Hello,

We rent service machines to restaurants, mostly hotpot houses. We want a tape-guided waiter robot in the figure of a waitress, carrying one tray. We expect to take 100 a year. Each goes out for months, gets leaned on, tugged by children and splashed with soup, then goes to the next customer.

It must carry 10 kg on at least 380 x 240 mm of clear surface, 800 to 1,000 mm above the floor. It follows the magnetic tape already laid, 30 mm wide and 1.2 mm thick, and reads our 125 kHz floor cards. Guests send it home with a touch. It should return at 0.7 m/s or more. Doors limit it to 700 mm wide and 1,700 mm high, and it must turn round on the spot in a 1,000 mm aisle. Two people lift it into a van, so 65 kg at most.

Floors are level tile, sometimes wet, with door strips up to 5 mm. Loaded, it must stay upright on a 10 degree slope and under a 50 N push at the shoulder. A 200 N lean on the tray's front edge must not bend it. It must stop for people, and never push anyone with more than 100 N. We need a latching emergency stop to ISO 13850, and a standstill within 0.6 m even if the power fails.

Our chargers are 24 V with three-pole GX16 plugs. We need five hours per charge at an average of no more than 60 W. One fitter must be able to change the batteries on site without taking the figure apart.

We aim to pay about 5,000 euros each. We understand that you have a general workshop, with suppliers for castings, mouldings, composites, formed and printed plastics, woodwork, sheet metal, machining, welding and electronics.

Regards,
Fleet purchasing

## Design

## What the restaurant asks of the machine

The tray decides most loads. Its centre lies 216 mm ahead of the robot's axis and its front edge 358 mm. With 10 kg on it and a 200 N lean on the edge, the frame takes 98 x 0.216 + 200 x 0.358 = 93 N m. In normal service it takes 21 N m.

The aisle decides the plan. The tray's corner is the farthest point from the turning axis, so the axle position fixes the swept circle. The 700 mm doors allow a wide skirt, which covers a 400 mm wheel track.

The centre of gravity crosses the middle of the base. I estimate it 311 mm up and 11 mm behind the middle when empty. Loaded, it is (10 x 216 − 55 x 11) / 65 = 24 mm ahead.

## Choices weighed

| Question | Option | At the brief's limits | Result |
|---|---|---|---|
| Base | Driven wheels midway, castors at four corners | Corner sweeps a 418 mm radius, 82 mm inside the aisle | Chosen |
| | Driven wheels behind, two castors ahead | For 10 degrees of tilt the axle goes 11 + 311 x tan 10° = 66 mm back; radius 476 mm, 24 mm left | Too tight beside guests |
| Wheel mounting | Fixed to the chassis | A wheel over a 5 mm dip hangs from the castors and loses grip | Rejected |
| | Sprung, each on its own arm | Follows 8 mm up and 11 mm down | Chosen |
| Tray support | Bracket from the column through the waist | Pierces the front shell; the arms still need steel against tugging | Rejected |
| | Steel inside both arms | One frame does both jobs | Chosen |
| Large shells | Injection moulded | Large steel tools spread over 100 robots a year | Too dear |
| | Fibreglass | About 1.5 times ABS's density, with hand work on each shell | Heavier, slower |
| | Vacuum-formed ABS | Cheap tools, light shells | Chosen |
| Battery | Lithium | Lighter, but dearer, and takes weight from low down | Rejected |
| | Lead-acid | 13 kg just above the chassis | Chosen |

## Keeping both tyres on the tile

The body stands on four unsprung swivel castors. Each drive wheel hangs on a trailing arm pivoted 90 mm ahead of the axle. A coil spring gives 72 N at a lever of 149 mm, so the tyre gets 72 x 149 / 90 = 119 N. The drive unit's own weight brings that to about 148 N.

The pivot lies only 28 mm above the floor. Forward thrust therefore adds just 28/90 = 0.31 of itself to the wheel load, and reverse thrust takes off as much. At a friction of 0.4 the two tyres pass 118 / (1 − 0.4 x 0.31) = 135 N forward and 105 N backward.

Each wheel has a 60 W, 3,000 rpm motor with a 20:1 gearhead. At 81% efficiency that is 3.1 N m, or 118 N of thrust from both wheels, and twice that at peak. Running takes about 14 N. A square 5 mm strip from rest takes an estimated 130 N forward and up to 140 N backward, which is within the peak. The 105 mm wheel at 150 rpm gives 0.82 m/s.

An Oldham coupling keeps the wheel load off the gearhead. The wheel overhangs the outer 6201 bearing by 23 mm and the bearings are 18 mm apart. Standing level, the outer one carries 148 x 41/18 = 337 N; its static rating is about 3 kN.

## From tray to chassis

Two 6 mm steel bars run from the elbows under the tray. A corner of the tray lies outside the bar, so a lean there loads one arm with up to 219 x 0.358 + 49 x 0.216 = 89 N m. Two spring pins, 39 mm apart, take that at the elbow: 89 / 0.039 = 2.3 kN a pin. The bar lies beside the tube, so the near 2 mm wall gets 2.3 x 22/18 = 2.8 kN, or 280 MPa of bearing pressure, which a pin hole in S235 stands. The bar, 22 mm high, sees 86,000 / 484 = 178 MPa in bending where it leaves the elbow; S235 yields at 235. The 20 mm arm tubes see 89,000 / 725 = 123 MPa in bending. The 40 x 40 x 2 column sees about 45 MPa at its largest screw holes. Head, neck and arms are fixed; only the base moves.

The column stands on a stack of two aluminium decks and eight pillars. In steel the decks would weigh 3.3 kg more, so aluminium helps the 65 kg limit.

## Pieces

| Family | Material | Process and what it asks |
|---|---|---|
| Skirt, torso, head, neck, tray, sensor box | ABS | Vacuum formed and trimmed; draft, rounded corners, halves split at the seam |
| Arm shells, collar, crown, posts, sensor seats | PA12 | Printed; 1.6 mm arm walls, blunt edges |
| Visor | Acrylic | Cut, bent hot |
| Chassis, column and shoulder frame | S235 steel | Laser-cut plate, sawn tube, turned stub; welded frame, powder coated |
| Pivot brackets, battery bay, lugs, tray bars | S235 steel | Laser cut, bent where needed, zinc plated |
| Decks, hangers, tray carrier, face bracket, screen clamp | 5052 aluminium | Laser cut, bent where needed |
| Tray liner | 5052 aluminium | Routed grooves |
| Swing arms | 6061 aluminium | Milled; one bore holds both bearings |
| Pillars, spring guides and seats, spacers | Free-cutting steel | Turned, zinc plated |
| Axles, pivot pins; bushes | C45 steel; bronze | Turned |
| Springs | Spring steel | Coiled |
| Circuit boards | FR4 | Bought to our layout |

The main bought parts are the gearmotors, couplings, wheels, castors, batteries, drivers, sensors, touch screen and eye display.

## Stopping, sensing and wiring

Four range sensors look ahead from under the tray, 846 mm up. At 140 mm three more look ahead and three look back. Motor current shows contact: 60 N for 0.2 s brakes both drives, or 85 N while the castors come round.

The latching stop button breaks the coil circuit of one power relay. The dropped relay lays a 4.7 ohm resistor across both drivers, so the motors also brake without power. A second contact on the button tells the main board to brake both drivers.

Two 12 V, 22 Ah blocks hold 528 Wh; 60 W for five hours needs 300 Wh. The 12 V loads add up to about 21 W, and I allow 20 W for driving and losses.

Cables climb on both sides of the column, through grommets in the top deck. The tray needs a single lead, drawn through the right arm, because a small board gathers its sensors and return pad. The head's leads part at an in-line plug.

## Building it and getting back in

Assembly runs upward from the chassis: drive units, castors, floor sensors, battery bay, decks and column, then the battery pack. The bonded skirt drops over the column, with the leads of its front sensors already plugged in. Shoulder frame and arms follow, then head and neck as one module, the torso halves and the tray.

To change batteries, the fitter takes four screws from the rear hatch, unplugs its sensor and the pack, and removes the gate. The 158 mm wide pack slides out through a 184 mm opening. Converter, main board and drivers are reached under the apron, which magnets and one screw hold. The liner lifts out for washing, and the sensor box has a drain hole for spills.

## Check against the brief

| Target | Verdict |
|---|---|
| 10 kg on 380 x 240 mm | Met: 428 x 272 mm liner, 21 N m on the frame. Hot pots are still an open point: ABS softens near 90 °C, so insulation under the liner has to be worked out |
| Surface at 800 to 1,000 mm | Met: about 892 mm |
| 700 mm wide, 1,700 mm high | Met: 602 and about 1,502 mm |
| Turn in 1,000 mm | Met: 836 mm circle |
| 65 kg | Met by estimate at 55 kg; to be weighed |
| 0.7 m/s | Met: 0.82 m/s at rated motor speed |
| Tape, floor cards, touch to send home | Sensors, reader and pad fitted; to be tested on site |
| 5 mm strips | Missed on bare strips; met by calculation with bevels 120 mm long on each side, which aren't in the model yet and need the buyer's consent. A bare strip takes 130 N of 135 N forward on dry tile; in reverse at 0.4 friction, and on wet tile, the tyres would slip. One pair of wheels climbs a bevel at a time, with under 400 N on it: even starting again there, at the drivers' 0.3 m/s², takes at most 400 x 5/120 + 14 + 65 x 0.3 = 50 N, within reverse grip down to a friction of 0.2 and below the 60 N push limit, which no card raises |
| 10 degree slope | Missed with a jolt: at full droop the centre of gravity has 146 − 24 − 410 x (tan 10° + 11/146) = 19 mm left before the front castors, enough only at a standstill, which is to be tested. The remedy is the next row's |
| 50 N shoulder push | Sudden shove: missed. Steady push: 54 N m against 638 N x 0.122 m = 78 N m over the front castors, less once the body nods; to be tested. With the centre of gravity about 410 mm up, the full droop leaves 638 x (0.122 − 0.41 x 11/146) = 58 N m, too little for a sudden shove. For this and the slope the castors must stand further fore and aft and the wheels droop less; how far, and the cost in side support, has to be worked out |
| 200 N on the tray edge | Nominal stresses in the steel hold, also at a corner; the welded shoulder mitres could yield locally and the ABS rim overhangs its carrier by 53 mm, so both need a proof load. The 3 mm aluminium carrier's bending and twist have to be worked out, and it must be thicker if it yields |
| Stop for people | People standing, seated or low ahead: to be tested. The tray's sensors miss a small child, whom touch alone would find, so three more look ahead through the skirt at 140 mm. The outer two sit 65 mm back; at 0.45 m, short of the 0.5 m that a stop can take, the 30 degree beams span 2 x (172 + (450 + 65) x tan 15°) = 620 mm, more than the skirt's 602 mm |
| Push under 100 N | Steady push 60 to 85 N by setting, also at strips, as their bevels take at most 50 N; the first blow at full speed: missed. Its 65 x 0.82² / 2 = 22 J need 220 mm of give at 100 N; a soft bumper and a lower speed near people have to be worked out, then tested |
| Stop within 0.6 m | 65 x 0.82² / 87 N = 0.5 m without friction, or about 0.55 m on wet tile, where a friction of 0.2 caps the force at 56 N; the 87 N is to be tested |
| ISO 13850 | Latching button fitted; the single relay is to be assessed against the standard's minimum, PL c, and doubled if it falls short. Should it weld, the drivers stay live, so a second contact on the button has the main board brake them too |
| 24 V, GX16, five hours | Hours met: 528 x 0.85 at this rate x 0.8 when aged = 359 Wh, against 300. The buyer must confirm the chargers' pins, lead-acid voltage and a current under 6 A |
| 60 W average | About 41 W by estimate; to be tested |
| Battery change on site | Met: 158 mm pack, 184 mm opening |
| Soup, tugging, months of hire | Not shown: seals at screen, buttons and sensors have to be specified and splash-tested, wear estimated, and the arms worked out for a tug that the buyer names |
| 5,000 euros | Not costed, which needs quotes for 100 a year; formed shells, lead-acid batteries and fixed arms serve it |

Three more points stay open. Independent springs keep both tyres down but let the body heel under a hard side push; the far wheel lifts at an estimated 60 to 70 N, which the castors' new places must keep above 50 N. There is no holding brake, so the robot must not park on a ramp: at 10 degrees 638 x sin 10° = 111 N pulls it, against the resistor's 87 N at top speed. The motors need spring-applied brakes, unless the buyer confirms that it never stops on one. Even braked, the tyres hold only 105 N facing downhill on dry tile and 56 N on wet, so it must still not park at 10 degrees. The tray's countersunk screws bear directly on ABS, which creeps; metal bushes must take their clamping.

The model that follows doesn't have the castors' new places, the smaller droop, a bumper, holding brakes or the tray's insulation and bushes yet, and they hold up its release. No robot starts work before the strips on its way have their bevels.

design.py (build123d, millimetres) builds the pieces and their assembly, and ends with product, the parts list, where each made piece names the folder of its shop programs. Its other words: bodies: what moves as one, the first standing still; joins: how the copies of a body hold; joints: a tree, each at 0 in the pose drawn; stops: copies that meet at the end of a range; rolls: how it runs on the floor; springs: their two ends; cables: drawn only; order: each copy with the way it comes from, and how far; show: about six seconds of the product at work; along: threaded on before the wire is fixed; carries: the load of its use; yearly: how many are made in a year; spec: the ratings, loads, sizes and flows of such a product; drives: what moves each axis; tools: tool points with their payload; tolerances: datums, sizes and fits that matter, by piece. Part 1 of 4:

FILE: design.py
"""Tape-guided restaurant waiter robot: a waitress figure with one tray on a base with two sprung drive wheels and four castors."""
import functools
import math

from build123d import *


LOW = (Align.CENTER, Align.CENTER, Align.MIN)
HIGH = (Align.CENTER, Align.CENTER, Align.MAX)
FLIP = Rot(180, 0, 0)
SIDES = (1, -1)
CORNERS = [(1, 1), (-1, 1), (-1, -1), (1, -1)]
CLEAR = {3: 3.4, 4: 4.5, 5: 5.5, 6: 6.6, 8: 9}  # clearance holes
PITCH, TAP_DRILL = {3: 0.5, 4: 0.7, 5: 0.8, 6: 1.0, 8: 1.25}, {3: 2.5, 4: 3.3, 5: 4.2, 6: 5.0, 8: 6.8}
INSERT_LENGTH = 8  # heat-set inserts, in holes of d + 1
GLUE, SEAM = 0.15, 0.19  # bond lines: under a panel, and between two formed halves
SKIN = 1.6  # wall of the printed shells
LAND = 1.2  # blunts a printed edge that would run out to nothing
EDGE_BREAK = 0.3  # on cut edges that a hand meets
STRAY, FLAT_STRAY, PARTING_DRAFT = 0.4, 0.15, 1.5  # formed shells: room for the free side of a wall and of a floor; draft where two halves meet

# Skirt. Rows: height, half width, depth to the front, depth to the back
SKIRT_WALL = 4.0
HEM_Z, HEM_R, BAND_TOP, TUCK_R, TUCK_ANGLE = 30, 279, 64, 284, 25
SKIRT_ROWS = [(HEM_Z, 288, 288, 288), (90, 297, 297, 297), (140, 301, 301, 301), (200, 295, 299, 291), (300, 270, 281, 259), (450, 218, 240, 196),
              (600, 149, 179, 122), (700, 105, 133, 85), (760, 88, 105, 74), (800, 81, 85, 70), (825, 80, 78, 70)]
PANEL_WALL = 1.6  # apron and hatch
APRON_Y, APRON_Z, APRON_LEAN, APRON_LENGTH = -275, 324, 31.5, 494  # the apron is the cap of the bell before a plane through this point
HATCH_Y, HATCH_Z, HATCH_LEAN, HATCH_SIZE = 205, 286, 17.5, (230, 406)
OPENING_W, OPENING_H, OPENING_Z, OPENING_R = 184, 360, 285, 16
HATCH_SCREWS = [(sx * (OPENING_W / 2 + 11), OPENING_Z + sz * 135) for sx, sz in CORNERS]
HATCH_PILOT, HATCH_HOLE = 5, 5  # for M4 inserts and their screws
SOCKET_TURN, SOCKET_Z, SOCKET_D, SOCKET_HOLE = 26, 140, 16, 16.2  # charging socket, low on the back
# At the socket's height three range sensors look straight back and three ahead; their beams of 30 degrees meet 0.3 m off the skirt and span its width at 0.45 m
LOW_SONAR_X, LOW_SONAR_Y = 172, 236
SONAR_WASHER = (26, 1)  # rubber washers bed the middle ones on the curved hatch and skirt
CUP_D, CUP_BORE, CUP_FLOOR, CUP_FLANGE, CUP_HOLE = 31.4, 27, 12, (52, 2), 32  # the seats of the outer four
FRONT_OPENING, FRONT_OPENING_Z, FRONT_OPENING_R = (170, 210), 485, 40  # under the apron, for converter, main board and drivers
APRON_MAGNETS, APRON_SCREW = [(0, 352), *((s * x, z) for s in SIDES for x, z in ((104, 470), (98, 610)))], (0, 755)  # the tray hides the screw
SKIRT_MAGNET, APRON_MAGNET = (12, 3), (8, 1)
STRIP_W, STRIP_T, STRIP_LENGTH, STRIP_X, STRIP_Z, STRIP_LEAN = 30, 1.6, 700, 100, 430, 17.5  # backs each seam of the skirt

# Torso. Rows: height, half width, depth to the front, depth to the back, fullness, bust
TORSO_ROWS = [(792, 85, 91, 74, 2, 0), (830, 85, 82, 75, 2, 0), (870, 87, 73, 75, 2.1, 0), (910, 94, 70, 77, 2.2, 0), (950, 107, 74, 81, 2.3, 1),
              (990, 122, 82, 87, 2.4, 6), (1022, 138, 87, 91, 2.4, 13), (1045, 153, 86, 94, 2.35, 15), (1075, 161, 78, 97, 2.4, 12),
              (1105, 164, 67, 100, 2.5, 7), (1135, 164, 57, 102, 2.4, 2), (1160, 152, 48, 102, 2.3, 0), (1178, 139, 41, 101, 2.2, 0), (1197, 118, 32, 95, 2.2, 0)]
BUST_X, BUST_SPREAD = 62, 42
TORSO_WALL, WAIST_Z, COLLAR_Z, NECKLINE_HALF, NECKLINE_Z = 2.6, 805, 1186, 120, 1147
SCOOP_R = (NECKLINE_HALF ** 2 + (COLLAR_Z - NECKLINE_Z) ** 2) / (2 * (COLLAR_Z - NECKLINE_Z))
COLLAR_LIP, COLLAR_SPIGOT, COLLAR_GAP, COLLAR_RAMP = 2, 8, 0.3, 30  # the band between the dress's rim and the yoke
SPLICE_W, SPLICE_T, SPLICE_SPAN, SPLICE_EAR, SPLICE_TURN, SPLICE_SCREW_Z = 28, 2.5, (840, 1020), (62, 22), 30, (860, 955)  # laps each side seam
SPLICE_EAR_END = 14  # beyond its screw
WAIST_POST_Z, CHEST_POST_Z, BOSS_D, POST_FOOT = 860, 1040, 13, 44
SCREEN_Z, SCREEN_CUT, SCREEN_CUT_R, SCREEN_DEPTH = 1066, (192, 138), 6.5, 28  # 7 inch panel cut-out
STOP_Z, STOP_HOLE, POWER_Z, POWER_HOLE = 938, 22.3, 878, 19.2  # IEC 60947-5-1 hole
BACK_SPACERS = [(1148, 30.5, 75), (902, 20.5, 65)]  # height, y of the rivet nut's face, length
SCREEN_Y, BUTTON_Y = (y + length + TORSO_WALL for _, y, length in BACK_SPACERS)
BACK_PADS = [(1072, SCREEN_Y, (227, 186, 90), 14), (912, BUTTON_Y, (68, 120, 30), 16)]  # height, y, size at the root and depth, corner radius
PAD_DRAFT, PAN_FILLET = 3, 4.5

# Neck and yoke. Rows: height, half width, front y, back y, fullness in front and behind. The neck tapers by 3 degrees
HEAD_Y, HEAD_Z, NECK_TOP, YOKE_Z, NECK_WALL = 32, 1384, 1279, 1139, 2.4
NECK_ROWS = [(1130, 151, -53, 96.5, 3.2, 2.25), (1160, 134, -40, 94.5, 3.1, 2.25), (1176, 117, -32, 92.5, 2.8, 2.2), (1188, 88, -25, 88, 2.3, 2.15), (1198, 64, -19.5, 83, 2.05, 2.05),
             (1211, 51.5, -17, 81, 2, 2), (1228, 47.5, -15.5, 79.5, 2, 2), (1256, 46, -14, 78, 2, 2), (NECK_TOP + 2, 44.5, -12.5, 76.5, 2, 2)]
HEAD_SCREW_R, NECK_HOLE, NECK_HOLE_Y, SPACER_WAY = 30, 20, 44, 10

# Head. Rows: distance ahead of the ears, half width, lowest and highest point from the head's centre, fullness
HEAD_ROWS = [(-112, 14, -12, 16, 2), (-108, 33, -31, 35, 2), (-97, 59, -57, 60, 2), (-79, 82, -81, 82, 2), (-56, 100, -99, 99, 2), (-28, 111, -111, 111, 2.1),
             (0, 114, -115, 115, 2.1), (25, 112, -112, 111, 2.1), (50, 107, -108, 102, 2.25), (68, 102, -103, 87, 2.6), (82, 95, -95, 72, 3),
             (94, 84, -85, 60, 3.2), (104, 66, -74, 48, 3.2)]
HEAD_WALL, FACE_FILLET, EAR_BLEND = 2.4, 6, 14
WINDOW_W, WINDOW_H, WINDOW_R, VISOR_T, VISOR_Z, VISOR_AHEAD, VISOR_TILT, FACE_BEND, VISOR_GAP = 172, 130, 38, 2, 1378, 91, 6, 260, 0.6
FRAME_LAP, FRAME_LEDGE, FRAME_T, FRAME_DEPTH, GROUND_LAP = 3, 5, 2, HEAD_WALL + GLUE, 6  # behind the window
VISOR_DEPTH = FRAME_DEPTH - GLUE - VISOR_T
THROAT_R, THROAT_Z, THROAT_BLEND = 48.5, 1267, 12
CROWN_W, CROWN_RISE, CROWN_FRONT_Z, CROWN_BACK, CROWN_BLEND = 104, 3, 1461, 72, 2
EAR_Z, EAR_X, EAR_R, EAR_ROOT_X, EAR_FLARE, EAR_RIM, EAR_CAP_R, EAR_CAP_RISE = 1392, 127, 42.5, 92, 20, 4, 33, 4
FACE_BOARD, FACE_BOARD_Y, FACE_HOLES, BOARD_T = (150, 84), -22, (140, 74), 1.6
DOTS, DOT_PITCH, DOT_D, DOT_DEPTH, DISPLAY_T, DISPLAY_HOLES, DISPLAY_THREAD = (32, 16), 4, 3, 0.8, 8, (120, 56), 7  # the eyes' dot matrix
HEADER_AT, HEADER_PINS, HEADER_PITCH, HEADER_PIN, HEADER_H, HEADER_SOCKET_H = (0, 12), 5, 2.54, (0.64, 6), 2.5, 8.5  # the pin header of a MAX7219 module, 0.1 inch pitch
DISPLAY_GAP = HEADER_H + HEADER_SOCKET_H  # spacers hold the display this far before the board, with its header home in the socket
WINDOW_Y = FACE_BOARD_Y - DISPLAY_GAP  # the window is cut back to here
HEART = [(2, 5), (1, 6), *[(0, 7)] * 5, (0, 6), (0, 6), (0, 5), (0, 4), (0, 3), (0, 2), (0, 1)]  # lit columns of each row, from the eye's middle outward
HOOP_W, HOOP_T, PILOT_LENGTH = 24, 4, 8  # a hoop backs the head's seam, and a pilot centres the head on the neck
MOUNT_R, MOUNT_Y, MOUNT_T, MOUNT_SCREWS, FACE_BRACKET_T, FACE_BRACKET_W = 57, 25, 11, [(16, 3), (-16, 3)], 2, 50

# Arms
ARM_X, SHOULDER_Z, ELBOW_Z = 198, 1084, 859
SLEEVE_R, SLEEVE_UP, SLEEVE_DOWN, CUFF_R, BARREL_R, BARREL_X, BARREL_ROOT_X, SLEEVE_SCREW_X = 45, 54, 48, 34, 47, 165, 122, 143
BARREL_BLEND, TONGUE_T, RIB_T, RIB_PLAY, RIB_WAY = 130, 4, 2.5, 0.5, (13, 26)  # the ribs steady the arm shells on the frame; their ways pass the tray's plug, 23 x 6
PUFF_BLEND = 5  # where the puff runs into the barrel
ARM_R, ARM_LOW_R, ARM_LOW_Z, SPIGOT = 32, 29, 891, 6
ELBOW_R, FOREARM_Y = 32, -15
# Forearm rows: distance ahead of the elbow, shift toward the body, half width, half height
FOREARM_ROWS = [(-FOREARM_Y, 0, 28, 28), (60, 2, 27, 26), (110, 8, 24, 24), (160, 16, 20, 22), (200, 20, 17, 21)]

# Tray and sensor box
TRAY_W, TRAY_D, TRAY_H, TRAY_Y, TRAY_Z, TRAY_WALL, TRAY_R, TRAY_DRAFT = 441, 285, 33, -216, 887, 3.0, 8, 3
TAB_Y, TAB_LENGTH, TAB_H, TRAY_SINK = -272, 50, 12, 9
LINER, LINER_T, LINER_R, LINER_PITCH, LINER_GROOVE = (428, 272), 1.5, 4, 6, (3, 0.4)  # round grooves: the diameter of their arc, and their depth
LINER_RUN = LINER[1] - 2 * LINER_PITCH
LINER_RIBS = [k * LINER_PITCH for k in range(-34, 35)]
BOX_W, BOX_D, BOX_Y, BOX_Z, BOX_TOP, BOX_WALL, BOX_R, BOX_DRAFT = 394, 114, -259, 796, 883.5, 2.5, 10, 3
SONAR_PITCH, SONAR_Z, SONAR_D, SONAR_HOLE = 83, 846, 20, 20.5
RETURN_PAD, RETURN_Y, RETURN_Z, RETURN_SCREWS = (92, 95, 16), -277, 899, (30, 906)

# Steel frame and tray carrier
COLUMN, TUBE, TUBE_WALL, COLUMN_R, TUBE_R, PLATE_T = 40, 20, 2, 4, 3, 6
FOOT, FOOT_T, FOOT_HOLES, HEAD_WAY = 130, 6, 100, 9
HEAD_PLATE, HEAD_PLATE_HOLES = (84, 70), (64, 48)
COLUMN_TOP = SHOULDER_Z - TUBE / 2 - 2 * PLATE_T
NECK_PLATE_R = 39
STUB_D, STUB_FOOT, STUB_LENGTH, STUB_SCREW_Z = 15.6, 22, 66, (1104, 1128)  # the neck post slips over it, so the head comes off as one module
ARM_TUBE_END, ELBOW_BOLTS, ELBOW_WAY = ELBOW_Z - 22, (ELBOW_Z - 4, ELBOW_Z + 11), 11
ELBOW_PINS, ELBOW_PIN = (ELBOW_Z - 16, ELBOW_Z + 23), (5, 26)
RIVET_HOLE, RIVET_HEAD, RIVET_LENGTH = 6, 0.5, 7  # M4 rivet nuts in the tubes
BAR_T, BAR_H, BAR_END, CARRIER_BOLTS = 6, 22, -303, (-292, -226)
BAR_X = ARM_X - TUBE / 2 - BAR_T  # its inner face
CARRIER_T, CARRIER_Y, CARRIER_D, TONGUE_W, TONGUE_Y, CARRIER_FLANGE = 3, BOX_Y, 92, 300, -92, 34
CARRIER_TOP = TRAY_Z - FLAT_STRAY
TRAY_SCREWS = [(s * 125, y) for s in SIDES for y in (-290, -112)]
BOX_SCREWS = [(s * 160, BOX_Y + way * 30) for s, way in CORNERS]
BOX_DRAIN = (0, BOX_Y)  # a spill runs out
BOX_SLOT = (178, 22, ELBOW_Z - BAR_H / 2 - 2)  # middle, width, floor
RETURN_LEAD_Y, RETURN_LEAD_Z, LEAD_HOLE, LEAD_NOTCH = -298, 874, 5, 6  # the pad's lead lies in two open notches
TRAY_BOARD, TRAY_BOARD_Y, TRAY_BOARD_HOLES = (100, 36), -236, (90, 26)
TRAY_PLUGS = {**{f"sensor {k + 1}": ((k - 1.5) * 18, 8) for k in range(4)}, "main board": (-18, -7), "pad": (18, -7)}

# Base
CHASSIS_R, CHASSIS_Z, CHASSIS_T = 250, 100, 8
CHASSIS_TOP = CHASSIS_Z + CHASSIS_T
PILLAR_AT, PILLAR_H, PILLAR_AF, PILLAR_THREAD = 102, 185, 17, 20
DECK_T, MIDDLE_R, MIDDLE_BACK, TOP_R = 3, 210, 178, 162
MIDDLE_Z = CHASSIS_TOP + PILLAR_H
TOP_Z = MIDDLE_Z + DECK_T + PILLAR_H
MIDDLE_TOP, FOOT_Z = MIDDLE_Z + DECK_T, TOP_Z + DECK_T
PILLARS = [(sx * PILLAR_AT, sy * PILLAR_AT) for sx, sy in CORNERS]
LUG_T, LUG_W, LUG_SCREW_R, LUG_TURNS = 3, 30, 238, (0, 40, 140, 180, 252, 288)  # on the seams, and clear of the castors and of the batteries' way out
GROMMET_HOLE, GROMMET_BORE = 28, 22
EARTH_AT, TAG_T, TAG_LENGTH = (180, 85), 0.8, 16
CHASSIS_WAYS, MIDDLE_WAYS, TOP_WAYS = [(s * 78, -58) for s in SIDES], [(s * 78, -86) for s in SIDES], [(s * 30, 88) for s in SIDES]
BATTERY, BATTERY_Y, BAY_T, BAY_H, STRAP_Y, STRAP_W, STRAP_SCREW_X, PAD_T, PAD_GAP = (77, 181, 167), 90, 2, 30, 65, 40, 97, 6, 4
TERMINAL, TERMINAL_SINK, BATTERY_PLAY, FELT_T = (23.5, 80), 8, 1.5, 2
COVER_D, COVER_H = 28, 20  # over the pack's four terminals
GATE_W, GATE_H, GATE_FOOT, GATE_HOLES, GATE_SLOT, PAD_SIZE = 150, 52, 20, 110, 3, (144, 36)
BATTERY_Z = CHASSIS_TOP + BAY_T
BATTERY_TOP = BATTERY_Z + BATTERY[2]

# Drive units
WHEEL_R, WHEEL_W, TRACK, RIM_R = 52.5, 28, 400, 42
MOTOR_RPM, MOTOR_WATTS, RATIO, EFFICIENCY = 3000, 60, 20, 0.81  # 118 N rated and 236 N peak; loaded, a 1:12 ramp takes 70 N and a 5 mm strip 140 N
GEARHEAD, GEARHEAD_CIRCLE, GEARHEAD_FLANGE, PILOT_D, PILOT_DEPTH, SHAFT_D, SHAFT_LENGTH, MOTOR_LENGTH = 60, 70, 8, 40, 3, 10, 17, 112  # 60 frame gearhead
SWING_X, SWING_W, HUB, NOSE_R, TAIL_T, TAIL_END, TAIL_FILLET, PIVOT_Y, SPRING_Y = 120, 62, 64, 13, 12, 77, 10.5, -90, 59
PIVOT_Z = 28  # low, so that thrust changes the wheel's load little
PIVOT_DROP = WHEEL_R - PIVOT_Z
BUMP, DROOP = 5, 7  # degrees: 8 mm up and 11 mm down at the wheel; the foot of a 1:12 ramp takes 7
SWING_MID, SWING_OUT = SWING_X + SWING_W / 2, SWING_X + SWING_W
BEARING, BEARING_GAP, THROAT_D, LEAD_IN = (12, 32, 10), 8, 27, 0.5  # 6201-2RS
SEAT_DEPTH = 2 * BEARING[2] + BEARING_GAP + 0.2
RETAINER_R, RETAINER_T, RETAINER_SCREW_R = 28, 2, 22
COUPLING_D, COUPLING_HUB, COUPLING_DISC, TENON = 25, 8, 7, (6, 2.5)  # an Oldham coupling takes up 0.5 of offset between gearhead and axle
COUPLING_FLOAT, DISC_BORE = 0.5, 11  # the motor's hub is set back by a gauge on the flange, and the disc clears both shafts' ends, so it slides freely and passes no thrust
DISC_X = SWING_X + SHAFT_LENGTH
MOTOR_HUB_X = DISC_X - COUPLING_FLOAT
AXLE_X, AXLE_LENGTH, COLLAR_D = DISC_X + COUPLING_DISC, 67.5, 17
SET_SCREW, SHAFT_FLAT = (4, 8), 1  # on the flat of each shaft
KEY, KEY_X, KEY_DEPTH, HUB_END = (4, 14), 194, 2.5, 212  # DIN 6885 A 4 x 4 x 14
PIN_D, BUSH_D, BUSH_LENGTH, BUSH_FLANGE, PIVOT_PLAY, PIVOT_T, PIVOT_W, PIVOT_HOLES = 12, 16, 15, (20, 2), 0.5, 4, 30, (30, 14)
PIN_HEAD, KEEPER_R, BRACKET_PIN, BRACKET_PIN_X = (28, 4), 10, (3, 10), 25
FORK_W = SWING_W + 2 * (BUSH_FLANGE[1] + PIVOT_PLAY)
PIN_LENGTH = FORK_W + 2 * PIVOT_T + 1
SPRING_D, SPRING_WIRE, SPRING_COILS, SPRING_FREE, SEAT_T, STEM_D, STEM_END, TAIL_HOLE, BUFFER, BUMPER = 30, 2.2, 5, 70, 2, 10, 23, 22, (30, 4), (20, 7)
BUFFER_GRIP = 0.4  # the rubber is stretched onto the stem
ARM_THREAD, AXLE_THREAD, END_THREAD = 10, 12, 14  # depths of the blind threads
# The body stands on four rigid castors, which keep it level. Each wheel follows the floor on a swing arm of its own;
# its spring gives 72 N, which puts about 150 N on the wheel, at 6 N/mm.
# The trailing arm adds 0.31 of a forward thrust to the wheels' load, and takes as much off in reverse.
SPRING_Z = WHEEL_R + TAIL_T / 2 + SEAT_T
SPRING_LENGTH = CHASSIS_Z - SEAT_T - SPRING_Z
CASTOR_CIRCLE, CASTOR_TURN = 210, 36  # as far out, and as far to the sides, as they can swivel between hem and pivot brackets
CASTOR_R, CASTOR_W, CASTOR_TRAIL, CASTOR_PLATE, CASTOR_HOLES, CASTOR_T = 37.5, 25, 24, 72, 52, 3

# Floor sensors and electrics
TAPE_SENSOR, TAPE_Y, TAPE_Z, TAPE_HOLES, HANGER_T, HANGER_W, HANGER_FLANGE, HANGER_HOLES = (160, 20, 35), 96, 25, 70, 3, 100, 28, 60
TAPE_SCREW_Z, HANGER_SCREW_Y = TAPE_Z + 25, TAPE_Y - 19
READER, READER_Y, READER_HOLES, READER_EAR, SPACER_H = (104, 44, 16), 60, 124, 6, 60
MAIN_BOARD, MAIN_Y, MAIN_HOLES, STANDOFF_H = (130, 90), -25, (120, 80), 12
MAIN_Z = MIDDLE_Z + STANDOFF_H
MAIN_PLUGS = {"relay": (-46, 37), "stop": (-33, 37), "sense": (-19, 37), "screen": (-2, 37), "eyes": (15, 37), "tray": (38, 37),
              "supply": (-46, -37), "front tape": (-29, -37), "rear tape": (-11, -37), "reader": (7, -37), "radio": (25, -37), "voice": (43, -37),
              "left driver": (58, 0), "right driver": (-58, 0), "left rear": (58, -18), "middle rear": (58, 18), "right rear": (-58, 18),
              "left front": (44, -18), "middle front": (30, -18), "right front": (-58, -18)}
FACE_PLUG, FACE_WAY = (0, -35), 20
DRIVER, CONVERTER, MODULE, RESISTOR, UNIT_EAR, EAR_T = (76, 60, 28), (54, 74, 32), (60, 40, 20), (50, 30, 16), 12, 3  # bodies, with an ear at each end
RAIL_Y, RAIL_LENGTH, RAIL_HOLES = 135, 130, 110  # EN 60715 35 x 7.5
RAIL_X = {"charge": -50, "diode": -32, "breaker": -14, "sense": 4, "relay": 27, "minus": 50}
PACK_SOCKET, PACK_NOSE, PACK_HOLES, PACK_AT = (35, 45, 16), 12, 19, (86, 174)  # the battery pack's connector, just inside the hatch
INLINE_PLUG, SKIRT_PLUG_AT, NECK_PLUG_Z = (16, 40, 12), (-86, 150), 985
CLIP_BORE, CLIP_PAD, CLIP_Z = 18, (25, 2), (640, 790)  # hold the trunk on each side of the column


# ---------------------------------------------------------------- sculpting

def even(rows, count):
    """Rows at even steps, on curves that pass through the given ones and never overshoot them."""
    steps = [math.hypot(b[0] - a[0], max(abs(v - u) for u, v in zip(a[1:4], b[1:4]))) for a, b in zip(rows, rows[1:])]
    rates = [[(v - u) / h for u, v in zip(a, b)] for a, b, h in zip(rows, rows[1:], steps)]
    slopes = [rates[0], *([2 * p * q / (p + q) if p * q > 0 else 0 for p, q in zip(a, b)] for a, b in zip(rates, rates[1:])), rates[-1]]
    out = []
    for i in range(count):
        s, k = i * sum(steps) / (count - 1), 0
        while k < len(steps) - 1 and s > steps[k]:
            s, k = s - steps[k], k + 1
        t, h = s / steps[k], steps[k]
        out.append([(1 + 2 * t) * (1 - t) ** 2 * a + t * (1 - t) ** 2 * h * p + t * t * (3 - 2 * t) * b + t * t * (t - 1) * h * q
                    for a, b, p, q in zip(rows[k], rows[k + 1], slopes[k], slopes[k + 1])])
    return out


def inset(rows, wall, ways):
    """The rows of a surface that lies one wall further in. ways: for each size after the first, 1 if it grows outward, else -1."""
    out = []
    for k, row in enumerate(rows):
        a, b = rows[max(k - 1, 0)], rows[min(k + 1, len(rows) - 1)]
        moved = [row[i] - way * wall * math.hypot(1, (b[i] - a[i]) / (b[0] - a[0])) for i, way in enumerate(ways, 1)]
        out.append([row[0], *moved, *row[len(ways) + 1:]])
    return out


def oval(half_width, depth, fullness, steps, turn):
    """Points round an oval: fullness 2 is an ellipse, 3 is squarer."""
    points = []
    for k in range(steps + 1):
        c, s = math.cos(math.radians(turn * k / steps)), math.sin(math.radians(turn * k / steps))
        reach = (abs(c) ** fullness + abs(s) ** fullness) ** (-1 / fullness)
        points.append((half_width * c * reach, depth * s * reach))
    return points


def half_section(z, half_width, depth, way, fullness=2, bust=0):
    """Half a level section, closed along y = 0; way is -1 for the front, 1 for the back."""
    swell = lambda x: bust * sum(math.exp(-((x - s * BUST_X) / BUST_SPREAD) ** 2) for s in SIDES)
    points = [Vector(x, way * y * (1 + swell(x) / depth), z) for x, y in oval(half_width, depth, fullness, 16, 180)]
    ends = [Vector(-math.tan(math.radians(PARTING_DRAFT)), s * way, 0) * (depth * math.pi / 16) for s in SIDES]
    return Face(Wire([Edge.make_spline(points, ends, parameters=list(range(17)), scale=False), Edge.make_line(points[-1], points[0])]))


def full_section(plane, half_width, depth, fullness, start=0, far_fullness=None):
    """A closed section; its half toward -x may have a fullness of its own."""
    near, far = (oval(half_width, depth, n, 24, 360)[:-1] for n in (fullness, far_fullness or fullness))
    points = [plane.from_local_coords(p if p[0] > 0 else q) for p, q in zip(near, far)]
    points = points[-start:] + points[:-start]
    return Face(Wire([Edge.make_spline(points, periodic=True, parameters=list(range(25)))]))


def facing(point, direction):
    """A place whose z axis points in a direction."""
    return Location(Plane(point, z_dir=direction))


def seam(way, y=0):
    """The plane on which a formed half ends, half a bond line short of the middle."""
    return Plane((0, y + way * SEAM / 2, 0), z_dir=(0, way, 0))


def pan(width, depth, height, radius, draft, wall, above=0.0):
    """The solid of a drafted pan, width by depth at its height, with its floor at z = wall."""
    lean = math.tan(math.radians(draft))
    with BuildPart() as solid:
        for z in (wall, height + above):
            grow = (z - height) * lean - wall
            with BuildSketch(Plane.XY.offset(z)):
                RectangleRounded(width + 2 * grow, depth + 2 * grow, radius + grow)
        loft(ruled=True)
        fillet(solid.edges().group_by(Axis.Z)[0], PAN_FILLET - wall)
    return solid.part


def around(radius, count, start=0):
    return [(radius * math.cos(math.radians(start + 360 * k / count)), radius * math.sin(math.radians(start + 360 * k / count))) for k in range(count)]


# ---------------------------------------------------------------- skirt

def skirt_rows(wall):
    return inset(even(SKIRT_ROWS, 30), wall, (1, 1, 1))


def row_section(way, z, half, front, back, fullness=2, bust=0):
    return half_section(z, half, front if way < 0 else back, way, fullness, bust * (way < 0))


@functools.cache
def skirt_body(way, wall=0.0):
    """Half the bell, one wall in from its outside."""
    return Solid.make_loft([row_section(way, *row).outer_wire() for row in skirt_rows(wall)])


def hem_relief(wall):
    """The section that the set-back hem band and the tuck above it take from the bell."""
    step, rise, tuck = TUCK_R - HEM_R, 2 * BAND_TOP, math.radians(TUCK_ANGLE)
    band = Vector(HEM_R - wall, BAND_TOP + wall * math.tan(math.pi / 8))
    knee = Vector(TUCK_R, BAND_TOP + step) + Vector(-wall / math.cos(math.pi / 8 - tuck / 2), 0).rotate(Axis.Z, -(45 + TUCK_ANGLE) / 2)
    flare = knee + Vector(math.tan(tuck), 1) * rise
    with BuildSketch(Plane.XZ) as relief:
        Polygon((band.X, -HEM_Z), (flare.X, -HEM_Z), flare, knee, band, align=None)
    return relief.sketch


def skirt_form(way, wall):
    with BuildPart() as form:
        add(skirt_body(way, wall))
        revolve(hem_relief(wall), axis=Axis.Z, mode=Mode.SUBTRACT)
    return form.part


def skirt_spot(x, z, way=1):
    """The place on the back (or front) of the bell at x and z, with its z axis pointing outward."""
    point, normal = max(skirt_body(way, 0).find_intersection_points(Axis((x, way, z), (0, way, 0))), key=lambda hit: way * hit[0].Y)
    return facing(point, normal if way * normal.Y > 0 else -normal)


def socket_spot(wall=0.0, turn=SOCKET_TURN):
    return Rot(0, 0, turn) * facing((0, SKIRT_ROWS[2][1] - wall, SOCKET_Z), (0, 1, 0))


CUPS, FRONT_CUPS = ([facing((s * LOW_SONAR_X, way * LOW_SONAR_Y, SOCKET_Z), (0, way, 0)) for s in SIDES] for way in SIDES)
HATCH_SONAR = socket_spot(-GLUE - PANEL_WALL, 0)
HATCH_WASHERS = [HATCH_SONAR, socket_spot(FLAT_STRAY, 0) * FLIP]
SKIRT_WASHERS = [socket_spot(0, 180), socket_spot(SKIRT_WALL + 2 * FLAT_STRAY, 180) * FLIP]  # of the middle one in front
LOW_SONARS = [*CUPS, HATCH_SONAR * Pos(0, 0, SONAR_WASHER[1]), *FRONT_CUPS, SKIRT_WASHERS[0] * Pos(0, 0, SONAR_WASHER[1])]  # rear ones first


def magnet_spots():
    return [skirt_spot(x, z, -1) for x, z in APRON_MAGNETS]


def skirt_holes(way):
    if way < 0:
        return [(SKIRT_WASHERS[0], SONAR_HOLE), (skirt_spot(*APRON_SCREW, -1), HATCH_PILOT), *((spot, SKIRT_MAGNET[0] + 0.1) for spot in magnet_spots())]
    return [(socket_spot(), SOCKET_HOLE), *((skirt_spot(x, z), HATCH_PILOT) for x, z in HATCH_SCREWS)]


SKIRT_OPENINGS = {1: (OPENING_Z, OPENING_W, OPENING_H, OPENING_R), -1: (FRONT_OPENING_Z, *FRONT_OPENING, FRONT_OPENING_R)}


def skirt_half(way):
    z, *opening = SKIRT_OPENINGS[way]
    with BuildPart() as half:
        add(skirt_form(way, 0))
        add(skirt_form(way, SKIRT_WALL), mode=Mode.SUBTRACT)
        split(bisect_by=seam(way))
        with BuildSketch(Plane.XZ):  # service opening
            with Locations((0, z)):
                RectangleRounded(*opening)
        extrude(amount=-2 * way * HEM_R, mode=Mode.SUBTRACT)
        for spot, d in skirt_holes(way):
            with Locations(spot):
                Cylinder(d / 2, 4 * SKIRT_WALL, mode=Mode.SUBTRACT)
    return half.part


def make_skirt_front():
    with BuildPart() as front:
        add(skirt_half(-1))
        with Locations(FRONT_CUPS):
            Cylinder(CUP_HOLE / 2, 2 * CUP_HOLE, mode=Mode.SUBTRACT)
    return front.part


def make_skirt_back():
    with BuildPart() as back:
        add(skirt_half(1))
        with Locations(CUPS):
            Cylinder(CUP_HOLE / 2, 2 * CUP_HOLE, mode=Mode.SUBTRACT)
    return back.part


def sensor_seat(way, cup):
    """Bonded behind the skirt, it holds a low sensor along the way of travel; the slanting wall lets it go in one way only"""
    depth = SKIRT_WALL + GLUE
    with BuildPart() as flange:
        with Locations(cup):
            Cylinder(CUP_FLANGE[0] / 2, 2 * CUP_FLANGE[0])
        add(skirt_body(way, depth), mode=Mode.INTERSECT)
        add(skirt_body(way, depth + CUP_FLANGE[1]), mode=Mode.SUBTRACT)
    with BuildPart() as seat:
        with Locations(cup * Pos(0, 0, -CUP_FLOOR)):
            Cylinder(CUP_D / 2, 2 * CUP_D, align=LOW)
        add(skirt_body(way, 0), mode=Mode.INTERSECT)
        add(flange.part)
        with Locations(cup):
            Cylinder(CUP_BORE / 2, 2 * CUP_D, align=LOW, mode=Mode.SUBTRACT)
            Cylinder(SONAR_HOLE / 2, 4 * CUP_FLOOR, mode=Mode.SUBTRACT)
    return seat.part


def make_left_sensor_seat():
    return sensor_seat(1, CUPS[0])


def make_right_sensor_seat():
    with BuildPart() as seat:
        add(make_left_sensor_seat())
        mirror(about=Plane.YZ, mode=Mode.REPLACE)
    return seat.part


def make_left_front_sensor_seat():
    return sensor_seat(-1, FRONT_CUPS[0])


def make_right_front_sensor_seat():
    with BuildPart() as seat:
        add(make_left_front_sensor_seat())
        mirror(about=Plane.YZ, mode=Mode.REPLACE)
    return seat.part


STRIP_PLACE = Pos(STRIP_X, 0, STRIP_Z) * Rot(0, 90 - STRIP_LEAN, 0)  # its x runs down the left seam
STRIP_DEPTH = SKIRT_WALL + GLUE


def make_seam_strip():
    """Bonded into one half of the skirt, it lines up the other and laps it by 15"""
    with BuildPart() as strip:
        Box(STRIP_LENGTH, STRIP_W, HEM_R, align=LOW)
        add(skirt_body(1, STRIP_DEPTH).moved(STRIP_PLACE.inverse()), mode=Mode.INTERSECT)
        add(skirt_body(1, STRIP_DEPTH + STRIP_T).moved(STRIP_PLACE.inverse()), mode=Mode.SUBTRACT)
        mirror(about=Plane.XZ)
    return strip.part


APRON_PLACE = Pos(0, APRON_Y, APRON_Z) * Rot(90 - APRON_LEAN, 0, 0)
HATCH_PLACE = Pos(0, HATCH_Y, HATCH_Z) * Rot(HATCH_LEAN - 90, 0, 0)


def skirt_panel(way, place, width, length):
    """A formed panel that lies on the bell: what stands above the plane of its own place."""
    with BuildPart() as panel:
        Box(width, length, HEM_R, align=LOW)
        add(skirt_body(way, -GLUE - PANEL_WALL).moved(place.inverse()), mode=Mode.INTERSECT)
        add(skirt_body(way, -GLUE).moved(place.inverse()), mode=Mode.SUBTRACT)
    return panel.part


def apron_spot():
    return skirt_spot(*APRON_SCREW, -1) * Pos(0, 0, GLUE + PANEL_WALL)


def make_apron():
    with BuildPart() as apron:
        add(skirt_panel(-1, APRON_PLACE, 2 * HEM_R, 2 * APRON_LENGTH))
        with Locations(APRON_PLACE.inverse() * apron_spot()):
            Cylinder(HATCH_HOLE / 2, 4 * SKIRT_WALL, mode=Mode.SUBTRACT)
    return apron.part


def hatch_spots():
    return [skirt_spot(x, z) * Pos(0, 0, GLUE + PANEL_WALL) for x, z in HATCH_SCREWS]


def make_hatch():
    with BuildPart() as hatch:
        add(skirt_panel(1, HATCH_PLACE, *HATCH_SIZE))
        with Locations([HATCH_PLACE.inverse() * spot for spot in hatch_spots()]):
            Cylinder(HATCH_HOLE / 2, 4 * SKIRT_WALL, mode=Mode.SUBTRACT)
        with Locations(HATCH_PLACE.inverse() * HATCH_SONAR):
            Cylinder(SONAR_HOLE / 2, 4 * SKIRT_WALL, mode=Mode.SUBTRACT)
    return hatch.part


# ---------------------------------------------------------------- torso

def torso_rows(wall):
    return inset(even(TORSO_ROWS, 36), wall, (1, 1, 1))


@functools.cache
def torso_body(way, wall=0.0):
    return Solid.make_loft([row_section(way, *row).outer_wire() for row in torso_rows(wall)])


def back_pads(wall):
    """The raised flats for the screen and for the two buttons"""
    return [Pos(0, y, z) * Rot(90, 0, 0) * pan(*size, radius, PAD_DRAFT, wall) for z, y, size, radius in BACK_PADS]


def barrel(wall, beyond=1.0):
    """The stub of the left shoulder, which flares into the torso."""
    r, blend, length = BARREL_R - wall, BARREL_BLEND + wall, BARREL_X - BARREL_ROOT_X
    with BuildPart() as stub:
        with BuildSketch(Plane.XZ.shift_origin((BARREL_X, 0, SHOULDER_Z))):
            with BuildLine():
                flare = TangentArc((0, r), (-length, r + blend - math.sqrt(blend ** 2 - length ** 2)), tangent=(-1, 0))
                Polyline(flare @ 1, (-length, 0), (beyond, 0), (beyond, r), (0, r))
            make_face()
        revolve(axis=Axis((0, 0, SHOULDER_Z), (1, 0, 0)))
    return stub.part


def torso_half(way):
    with BuildPart() as half:
        for wall, mode in ((0, Mode.ADD), (TORSO_WALL, Mode.SUBTRACT)):
            with BuildPart(mode=mode):
                add(torso_body(way, wall))
                with PolarLocations(0, 2):
                    add(barrel(wall))
                if way > 0:
                    add(back_pads(wall))
        for plane in (seam(way), Plane.XY.offset(WAIST_Z), -Plane.XY.offset(COLLAR_Z), Plane.YZ.offset(-BARREL_X), -Plane.YZ.offset(BARREL_X)):
            split(bisect_by=plane)
    return half.part


def make_torso_front():
    with BuildPart() as torso:
        add(torso_half(-1))
        with Locations(facing((0, 0, NECKLINE_Z + SCOOP_R), (0, 1, 0))):  # the neckline dips in front
            Cylinder(SCOOP_R, ARM_X, mode=Mode.SUBTRACT)
    return torso.part


BACK_SCREWS = [facing((0, y + length + TORSO_WALL, z), (0, 1, 0)) for z, y, length in BACK_SPACERS]
STOP_SPOT, POWER_SPOT = (facing((0, BUTTON_Y, z), (0, 1, 0)) for z in (STOP_Z, POWER_Z))


def splice_spots(side):
    """The places of the screws that join the torso's halves, behind the arm, with their z axes pointing outward."""
    way = Vector(side, 0).rotate(Axis.Z, side * SPLICE_TURN)
    hits = [max(torso_body(1, 0).find_intersection_points(Axis((0, 0, z), way)), key=lambda hit: hit[0].Y) for z in SPLICE_SCREW_Z]
    return [facing(point, normal if normal.dot(way) > 0 else -normal) for point, normal in hits]


def back_holes():
    return [(STOP_SPOT, STOP_HOLE), (POWER_SPOT, POWER_HOLE), *((place, CLEAR[5]) for place in [*BACK_SCREWS, *splice_spots(1), *splice_spots(-1)])]


def make_torso_back():
    with BuildPart() as torso:
        add(torso_half(1))
        with BuildSketch(Plane.XZ.offset(-SCREEN_Y)):
            with Locations((0, SCREEN_Z)):
                RectangleRounded(*SCREEN_CUT, SCREEN_CUT_R)
        extrude(amount=2 * TORSO_WALL, mode=Mode.SUBTRACT)
        for place, d in back_holes():
            with Locations(place):
                Cylinder(d / 2, 4 * TORSO_WALL, mode=Mode.SUBTRACT)
    return torso.part


def torso_post(z):
    """A post from the column to the inside of the torso's front, with a foot that is bonded there"""
    face, inside = facing((0, -COLUMN / 2, z), (0, -1, 0)), TORSO_WALL + GLUE
    with BuildPart() as post:
        with Locations(face):
            Cylinder(POST_FOOT / 2, ARM_X, align=LOW)
        add(torso_body(-1, inside + 2.5), mode=Mode.SUBTRACT)
        with Locations(face):
            Cone(BOSS_D / 2, BOSS_D, ARM_X / 2, align=LOW)
            Cylinder(5 / 2, 12, align=LOW, mode=Mode.SUBTRACT)  # M4 insert
        add(torso_body(-1, inside), mode=Mode.INTERSECT)
    return post.part


def make_waist_post():
    return torso_post(WAIST_POST_Z)


def make_chest_post():
    return torso_post(CHEST_POST_Z)


def torso_layer(outline, outer, inner=None):
    """What lies inside a solid outline, between two depths under the torso's outside."""
    with BuildPart() as layer:
        for way in SIDES:
            with BuildPart():
                add(outline)
                add(torso_body(way, outer), mode=Mode.INTERSECT)
                if inner:
                    add(torso_body(way, inner), mode=Mode.SUBTRACT)
    return layer.part


def make_left_splice():
    """Bonded behind the front half's edge; the back half slides over it and is screwed to its two ears"""
    depth, (low, high) = TORSO_WALL + GLUE, SPLICE_SPAN
    with BuildPart() as outline:
        with BuildSketch(Plane.YZ):
            with Locations((0, (low + high) / 2)):
                RectangleRounded(SPLICE_W, high - low, 4)
        extrude(amount=ARM_X)
        with BuildSketch(Plane.YZ.rotated((0, 0, SPLICE_TURN))):  # the ears end square to the wall
            with Locations([(SPLICE_EAR_END, z) for z in SPLICE_SCREW_Z]):
                RectangleRounded(*SPLICE_EAR, 6, align=(Align.MAX, Align.CENTER))
        extrude(amount=ARM_X)
    with BuildPart() as splice:
        add(torso_layer(outline.part, depth, depth + SPLICE_T))
        with Locations([spot * Pos(0, 0, -depth - SPLICE_T / 2) for spot in splice_spots(1)]):
            Cylinder(BOSS_D / 2 - 1, INSERT_LENGTH, align=HIGH)
            Cylinder(5 / 2, 3 * INSERT_LENGTH, mode=Mode.SUBTRACT)  # M4 inserts
    return splice.part


def make_right_splice():
    with BuildPart() as splice:
        add(make_left_splice())
        mirror(about=Plane.YZ, mode=Mode.REPLACE)
    return splice.part


def under_neckline(rise, floor):
    """The room from a floor up to the dress's rim, raised by so much; behind the seam the neckline's dip runs out in a ramp."""
    with BuildPart() as room:
        with Locations((0, 0, floor)):
            Box(2 * ARM_X, 2 * ARM_X, COLLAR_Z + rise - floor, align=LOW)
        for way in (Vector(0, -1, 0), Vector(0, 1, 0).rotate(Axis.X, COLLAR_RAMP)):
            with BuildSketch(Plane.XZ):
                with Locations((0, NECKLINE_Z + SCOOP_R + rise)):
                    Circle(SCOOP_R)
            extrude(amount=2 * ARM_X, dir=way, mode=Mode.SUBTRACT)
    return room.part


def make_collar():
    """Bonded and sealed round the yoke. Its lip covers the dress's rim, and both halves of the torso close on its spigot."""
    top, floor, yoke = COLLAR_GAP + COLLAR_LIP, YOKE_Z - TUBE, neck_form(-SEAM)
    with BuildPart() as lip:
        add(under_neckline(top, floor))
        add(under_neckline(COLLAR_GAP, floor - 1), mode=Mode.SUBTRACT)
    with BuildPart() as spigot:
        add(under_neckline(COLLAR_GAP + COLLAR_LIP / 2, floor))
        add(under_neckline(-COLLAR_SPIGOT, floor - 1), mode=Mode.SUBTRACT)
        split(bisect_by=Plane.XY.offset(YOKE_Z + 1))
    with BuildPart() as collar:
        add(torso_layer(lip.part, 0))
        add(torso_layer(spigot.part, TORSO_WALL + COLLAR_GAP))
        add(yoke, mode=Mode.SUBTRACT)
        edge = section(yoke, Plane.XY.offset(COLLAR_Z + top - LAND), mode=Mode.PRIVATE)  # it ends blunt on the yoke's shoulders, in the sealant's bead
        extrude(edge, amount=COLLAR_SPIGOT, both=True, mode=Mode.SUBTRACT)
    return collar.part


# ---------------------------------------------------------------- neck and head

HEAD_SCREWS = [(x, HEAD_Y + y) for x, y in around(HEAD_SCREW_R, 3, 90)]
NECK_HOLES = [(CLEAR[5], HEAD_SCREWS), (NECK_HOLE, [(0, NECK_HOLE_Y)])]
NECK_END = NECK_TOP - FLAT_STRAY


def neck_form(wall):
    rows = inset(even(NECK_ROWS, 30), wall, (1, -1, 1))
    sections = [full_section(Plane((0, (y0 + y1) / 2, z), x_dir=(0, 1, 0), z_dir=(0, 0, 1)), (y1 - y0) / 2, half, behind, 0, ahead) for z, half, y0, y1, ahead, behind in rows]
    with BuildPart() as form:
        add(Solid.make_loft([face.outer_wire() for face in sections]))
        split(bisect_by=-Plane.XY.offset(NECK_END - wall))
        fillet(form.faces().sort_by(Axis.Z)[-1].edges(), PAN_FILLET - wall)
    return form.part


def make_neck():
    with BuildPart() as neck:
        add(neck_form(0))
        add(neck_form(NECK_WALL), mode=Mode.SUBTRACT)
        split(bisect_by=Plane.XY.offset(YOKE_Z))
        for d, spots in NECK_HOLES:
            with Locations([(x, y, NECK_END) for x, y in spots]):
                Cylinder(d / 2, 3 * NECK_WALL, mode=Mode.SUBTRACT)
        with Locations(BACK_SCREWS[0]):
            Cylinder(SPACER_WAY / 2, 2 * TUBE, mode=Mode.SUBTRACT)
    return neck.part


@functools.cache
def head_body(wall=0.0):
    rows = even(HEAD_ROWS, 26)
    sections = []
    for k, (ahead, half, z0, z1, n) in enumerate(rows):
        a, b = rows[max(k - 1, 0)], rows[min(k + 1, len(rows) - 1)]
        side, low, high = (math.atan2(way * (b[i] - a[i]), b[0] - a[0]) for i, way in ((1, 1), (2, -1), (3, 1)))
        z0, z1 = (z - way * wall * (1 - math.sin(side) * math.sin(slope)) / math.cos(slope) for z, way, slope in ((z0, -1, low), (z1, 1, high)))
        plane = Plane((0, HEAD_Y - ahead - wall * math.sin(side), HEAD_Z + (z0 + z1) / 2), x_dir=(1, 0, 0), z_dir=(0, -1, 0))
        corner = (half * 2 ** (0.5 - 1 / n) - wall * math.cos(side)) / (half - wall * math.cos(side))  # the wall stays even in the corners
        sections.append(full_section(plane, half - wall * math.cos(side), (z1 - z0) / 2, 1 / (0.5 - math.log2(corner)), 3))
    return Solid.make_loft([face.outer_wire() for face in sections])


FACE_PLACE = Pos(0, HEAD_Y - VISOR_AHEAD, VISOR_Z) * Rot(90 - VISOR_TILT, 0, 0)  # its z looks ahead, its y up
FACE_BOARD_PLACE = Pos(0, FACE_BOARD_Y, VISOR_Z) * Rot(90, 0, 0)
FACE_SCREWS = [FACE_BOARD_PLACE * Pos(sx * FACE_HOLES[0] / 2, sy * FACE_HOLES[1] / 2) for sx, sy in CORNERS]
EARS = [facing((s * EAR_X, HEAD_Y, EAR_Z), (s, 0, 0)) for s in SIDES]
EAR_CAPS = [ear * Pos(0, 0, GLUE + EAR_RIM) for ear in EARS]


def face_drum(depth):
    """All that lies deeper than this behind the curved face, in the face's own place."""
    return Solid.make_cylinder(FACE_BEND - depth, 4 * WINDOW_H, Plane((0, -2 * WINDOW_H, -FACE_BEND), x_dir=(0, 0, -1), z_dir=(0, 1, 0)))


def window(grow=0.0):
    """The room from the display forward that the window takes, wider all round by grow."""
    with BuildPart() as room:
        with BuildSketch(Plane.XZ.offset(-WINDOW_Y)):
            with Locations((0, VISOR_Z)):
                RectangleRounded(WINDOW_W + 2 * grow, WINDOW_H + 2 * grow, WINDOW_R + grow)
        extrude(amount=VISOR_AHEAD)
    return room.part


@functools.cache
def head_form(wall, beyond=0.0):
    """The solid head with its face, throat and ear cones, one wall in from its outside."""
    flare = math.radians(EAR_FLARE)
    radius = EAR_R - wall / math.cos(flare)
    with BuildPart() as head:
        add(head_body(wall))
        add(face_drum(wall).moved(FACE_PLACE), mode=Mode.INTERSECT)
        fillet(head.faces().filter_by(GeomType.CYLINDER).edges(), FACE_FILLET - wall)
        with Locations((0, HEAD_Y, THROAT_Z - beyond)):
            Cylinder(THROAT_R - wall, THROAT_R, rotation=(0, 0, 45), align=LOW)
        fillet(head.faces().filter_by(GeomType.CYLINDER).sort_by(Axis.Z)[0].edges().filter_by(GeomType.BSPLINE), THROAT_BLEND + wall)
        with Locations([ear * Pos(0, 0, beyond) for ear in EARS]):
            Cone(radius + (EAR_X - EAR_ROOT_X) * math.tan(flare), radius - beyond * math.tan(flare), EAR_X - EAR_ROOT_X + beyond, rotation=(0, 0, 45), align=HIGH)
        fillet(head.faces().filter_by(GeomType.CONE).edges().filter_by(GeomType.BSPLINE), EAR_BLEND + wall)
    return head.part


def head_half(way):
    with BuildPart() as half:
        add(head_form(0))
        add(head_form(HEAD_WALL, 1), mode=Mode.SUBTRACT)
        split(bisect_by=seam(way, HEAD_Y))
    return half.part


def make_head_front():
    with BuildPart() as head:
        add(head_half(-1))
        add(window(), mode=Mode.SUBTRACT)
    return head.part


def make_head_back():
    return head_half(1)

def make_head_hoop():
    """Stands on the head mount; both halves of the head are bonded onto it, and it laps each by 12"""
    depth, foot = HEAD_WALL + GLUE, Pos(0, HEAD_Y, NECK_TOP + MOUNT_T + GLUE)
    with BuildPart() as hoop:
        with Locations(foot):
            Box(2 * EAR_X, HOOP_W, 2 * EAR_X, align=LOW)
        add(head_body(depth + HOOP_T), mode=Mode.SUBTRACT)
        with Locations([foot * Pos(s * MOUNT_R, 0) for s in SIDES]):
            Box(2 * HOOP_W, HOOP_W, 2 * HOOP_T, align=LOW)
        add(head_body(depth), mode=Mode.INTERSECT)
        with Locations(facing((0, HEAD_Y, EAR_Z), (1, 0, 0))):  # the speakers' leads
            Cylinder(HOOP_W / 4, 2 * EAR_X, mode=Mode.SUBTRACT)
    return hoop.part


def make_head_mount():
    """Bonded into the head's throat; it takes the screws of the neck and of the face bracket"""
    with BuildPart() as mount:
        with Locations((0, MOUNT_Y, NECK_TOP)):
            Cylinder(MOUNT_R, MOUNT_T, align=LOW)
        add(head_form(HEAD_WALL + GLUE), mode=Mode.INTERSECT)
        with Locations((0, NECK_HOLE_Y, NECK_TOP)):  # pilot, which also lines the cables' way
            Cylinder(NECK_HOLE / 2 - 0.3, PILOT_LENGTH, align=HIGH)
        chamfer(mount.edges().sort_by(Axis.Z)[0], LEAD_IN)
        with Locations([(x, y, NECK_TOP) for x, y in HEAD_SCREWS]):
            Cylinder(6 / 2, MOUNT_T, align=LOW, mode=Mode.SUBTRACT)  # M5 inserts
        with Locations([(x, y, NECK_TOP + MOUNT_T) for x, y in MOUNT_SCREWS]):
            Cylinder(5 / 2, MOUNT_T - 1.5, align=HIGH, mode=Mode.SUBTRACT)  # M4 inserts
        with Locations((0, NECK_HOLE_Y, NECK_TOP)):
            Cylinder(NECK_HOLE / 2 - 0.3 - SKIN, 2 * MOUNT_T, mode=Mode.SUBTRACT)
    return mount.part


def make_crown():
    """The raised strip over the head, which also straps its halves together."""
    with BuildPart() as crown:
        add(head_body(-CROWN_RISE))
        with BuildSketch(Plane.XY.offset(CROWN_FRONT_Z)):
            with Locations((0, HEAD_Y + CROWN_BACK)):
                RectangleRounded(CROWN_W, 2 * CROWN_BACK + 4, 6, align=(Align.CENTER, Align.MAX))
        extrude(amount=CROWN_W, mode=Mode.INTERSECT)
        fillet(crown.faces().filter_by(GeomType.BSPLINE).edges(), CROWN_BLEND)
        add(head_body(-GLUE), mode=Mode.SUBTRACT)
        brow = crown.faces().filter_by(Plane.XZ).sort_by(Axis.Y)[0]  # it ends blunt on the forehead
        chamfer(brow.edges().sort_by_distance((0, HEAD_Y, CROWN_FRONT_Z))[0], LAND)
    return crown.part


def make_visor_frame():
    """Bonded behind the window; its ledge carries the visor"""
    with BuildPart() as frame:
        add(window(FRAME_LAP).moved(FACE_PLACE.inverse()))
        add(face_drum(FRAME_DEPTH), mode=Mode.INTERSECT)
        add(face_drum(FRAME_DEPTH + FRAME_T), mode=Mode.SUBTRACT)
        add(window(-FRAME_LEDGE).moved(FACE_PLACE.inverse()), mode=Mode.SUBTRACT)
    return frame.part


def make_visor():
    """Taped on its frame; a suction cup lifts it, and the face board comes out through the window."""
    with BuildPart() as blank:
        add(window(-VISOR_GAP).moved(FACE_PLACE.inverse()))
        add(face_drum(VISOR_DEPTH), mode=Mode.INTERSECT)
    with BuildPart() as visor:
        thicken(blank.faces().sort_by(Axis.Z)[-1], amount=-VISOR_T)
    return visor.part


def make_ear_cap():
    """z = 0 is the top of its rim."""
    groove_r, spigot_r = EAR_CAP_R - 8, EAR_R - HEAD_WALL - 2 * STRAY
    with BuildPart() as cap:
        Cylinder(EAR_R, EAR_RIM, align=HIGH)
        fillet(cap.edges().sort_by(Axis.Z)[-1], 3)
        Cylinder(EAR_CAP_R, EAR_CAP_RISE, align=LOW)
        fillet(cap.edges().sort_by(Axis.Z)[-1], 2.5)
        Cylinder(spigot_r, 2 * EAR_RIM, align=HIGH)
        with Locations((0, 0, EAR_CAP_RISE)):
            Torus(groove_r, 1.8, mode=Mode.SUBTRACT)
        with Locations((0, 0, -SKIN)):
            Cylinder(spigot_r - SKIN, 2 * EAR_RIM, align=HIGH, mode=Mode.SUBTRACT)
            Cylinder(groove_r + 1.5, SKIN + 0.5, align=LOW, mode=Mode.SUBTRACT)
        with PolarLocations(groove_r - 0.5, 18):  # sound holes in the groove
            Cylinder(1, 4 * EAR_CAP_RISE, mode=Mode.SUBTRACT)
    return cap.part


# ---------------------------------------------------------------- arms

def sleeve_body(wall):
    """Puff and barrel, round the shoulder's centre; the barrel points to -x."""
    r, start = SLEEVE_R - wall, BARREL_X + STRAY - ARM_X
    with BuildPart() as body:
        with BuildSketch(Plane.YZ):
            with BuildLine():
                Spline((0, SLEEVE_UP - wall), (r * 0.72, (SLEEVE_UP - wall) * 0.7), (r, -2), (CUFF_R - wall * 1.2, -SLEEVE_DOWN + wall), tangents=((1, 0), (-0.55, -1)))
                Polyline((CUFF_R - wall * 1.2, -SLEEVE_DOWN + wall), (0, -SLEEVE_DOWN + wall), (0, SLEEVE_UP - wall))
            make_face()
        revolve(axis=Axis.Z)
        with BuildSketch(Plane.XY):
            with BuildLine():
                straight = Line((start, BARREL_R - wall), (start + 3, BARREL_R - wall))
                TangentArc(straight @ 1, (-6, CUFF_R - 4 - wall), tangent=(1, 0))
                Polyline((-6, CUFF_R - 4 - wall), (-6, 0), (start, 0), (start, BARREL_R - wall))
            make_face()
        revolve(axis=Axis.X)
        split(bisect_by=Plane.YZ.offset(start))
    return body.part


def make_sleeve():
    screw_x, start, spigot_r = SLEEVE_SCREW_X - ARM_X, BARREL_X + STRAY - ARM_X, BARREL_R - TORSO_WALL - STRAY
    end, seat = start - 2 * SPIGOT, TUBE / 2 + RIVET_HEAD
    with BuildPart() as sleeve:
        add(sleeve_body(0))
        fillet(sleeve.edges().filter_by(GeomType.BSPLINE).sort_by(SortBy.LENGTH)[-1], PUFF_BLEND)
        add(sleeve_body(SKIN), mode=Mode.SUBTRACT)
        with BuildSketch():  # the spigot that the torso's halves close on
            Polygon((end, spigot_r - SKIN), (start + SKIN, spigot_r - SKIN), (start + SKIN, BARREL_R - SKIN / 2), (start, BARREL_R - SKIN / 2), (start, spigot_r), (end, spigot_r), align=None)
        revolve(axis=Axis.X)
        with BuildSketch(Plane.XZ):  # web and tongue that sit on the shoulder bar
            Polygon((screw_x - 8, seat), (end + 5, seat), (end + 5, spigot_r - 1.2), (end + 1, spigot_r - 1.2), (end + 1, seat + TONGUE_T), (screw_x - 8, seat + TONGUE_T), align=None)
        extrude(amount=8, both=True)
        with Locations((screw_x, 0, TUBE / 2)):
            Cylinder(CLEAR[4] / 2, TUBE, mode=Mode.SUBTRACT)
        with Locations((0, 0, -SLEEVE_DOWN)):
            Cylinder(ARM_R - SKIN + GLUE, 4 * SPIGOT, mode=Mode.SUBTRACT)
            with Locations((-ARM_X / 4, 0, 0)):  # slot in the armpit that passes the arm tube
                Box(ARM_X / 2, TUBE + 1, 4 * SPIGOT, mode=Mode.SUBTRACT)
    return sleeve.part


def make_upper_arm():
    top = SHOULDER_Z - SLEEVE_DOWN - ARM_LOW_Z
    up, low = ARM_R - SKIN, ARM_LOW_R - SKIN
    with BuildPart() as arm:
        with BuildSketch(Plane.XZ):
            with BuildLine():
                ThreePointArc((ARM_LOW_R, 0), (ARM_R - 0.5, top / 2), (ARM_R, top))
                Polyline((ARM_R, top), (up, top), (up, top + SPIGOT), (up - SKIN, top + SPIGOT), (up - SKIN, top - 2), (up, top - 5))
                ThreePointArc((up, top - 5), (up - 0.5, top / 2), (low + 0.3, 5))
                Polyline((low + 0.3, 5), (low - SKIN, 2), (low - SKIN, -SPIGOT + 1), (low, -SPIGOT + 1), (low, 0), (ARM_LOW_R, 0))
            make_face()
        revolve(axis=Axis.Z)
        with BuildSketch(Plane.XY.offset(SPIGOT + RIB_T)):  # rib round the arm tube, with a way for the cable on each side
            Circle(ARM_LOW_R - SKIN / 3)
            Rectangle(TUBE + 2 * RIB_PLAY, TUBE + 2 * RIB_PLAY, mode=Mode.SUBTRACT)
            with GridLocations(TUBE + 2 * (RIB_PLAY + SKIN) + RIB_WAY[0], 0, 2, 1):
                SlotOverall(*RIB_WAY[::-1], rotation=90, mode=Mode.SUBTRACT)
        extrude(amount=RIB_T)
    return arm.part


def make_elbow():
    top, bore = ARM_LOW_Z - ELBOW_Z, ARM_LOW_R - SKIN + GLUE
    with BuildPart() as elbow:
        with BuildSketch(Plane.YZ):
            with BuildLine():
                outside = CenterArc((0, 0), ELBOW_R, -90, 90)
                TangentArc(outside @ 1, (ARM_LOW_R + 0.5, top), tangent=(0, 1))
                inside = CenterArc((0, 0), ELBOW_R - SKIN, -90, 90)
                TangentArc(inside @ 1, (bore, top - SPIGOT), tangent=(0, 1))
                Polyline((bore, top - SPIGOT), (bore, top), (ARM_LOW_R + 0.5, top))
                Line(outside @ 0, inside @ 0)
            make_face()
        revolve(axis=Axis.Z)
        with Locations(facing((0, FOREARM_Y, 0), (0, -1, 0))):
            Cylinder(FOREARM_ROWS[0][2] + 0.5, ELBOW_R, align=LOW, mode=Mode.SUBTRACT)
        with Locations((0, -ELBOW_R, ELBOW_R)):  # slot that passes the frame
            Box(TUBE + 2 * BAR_T + 2, 2 * (ELBOW_R + FOREARM_Y), ELBOW_R, mode=Mode.SUBTRACT)
    return elbow.part
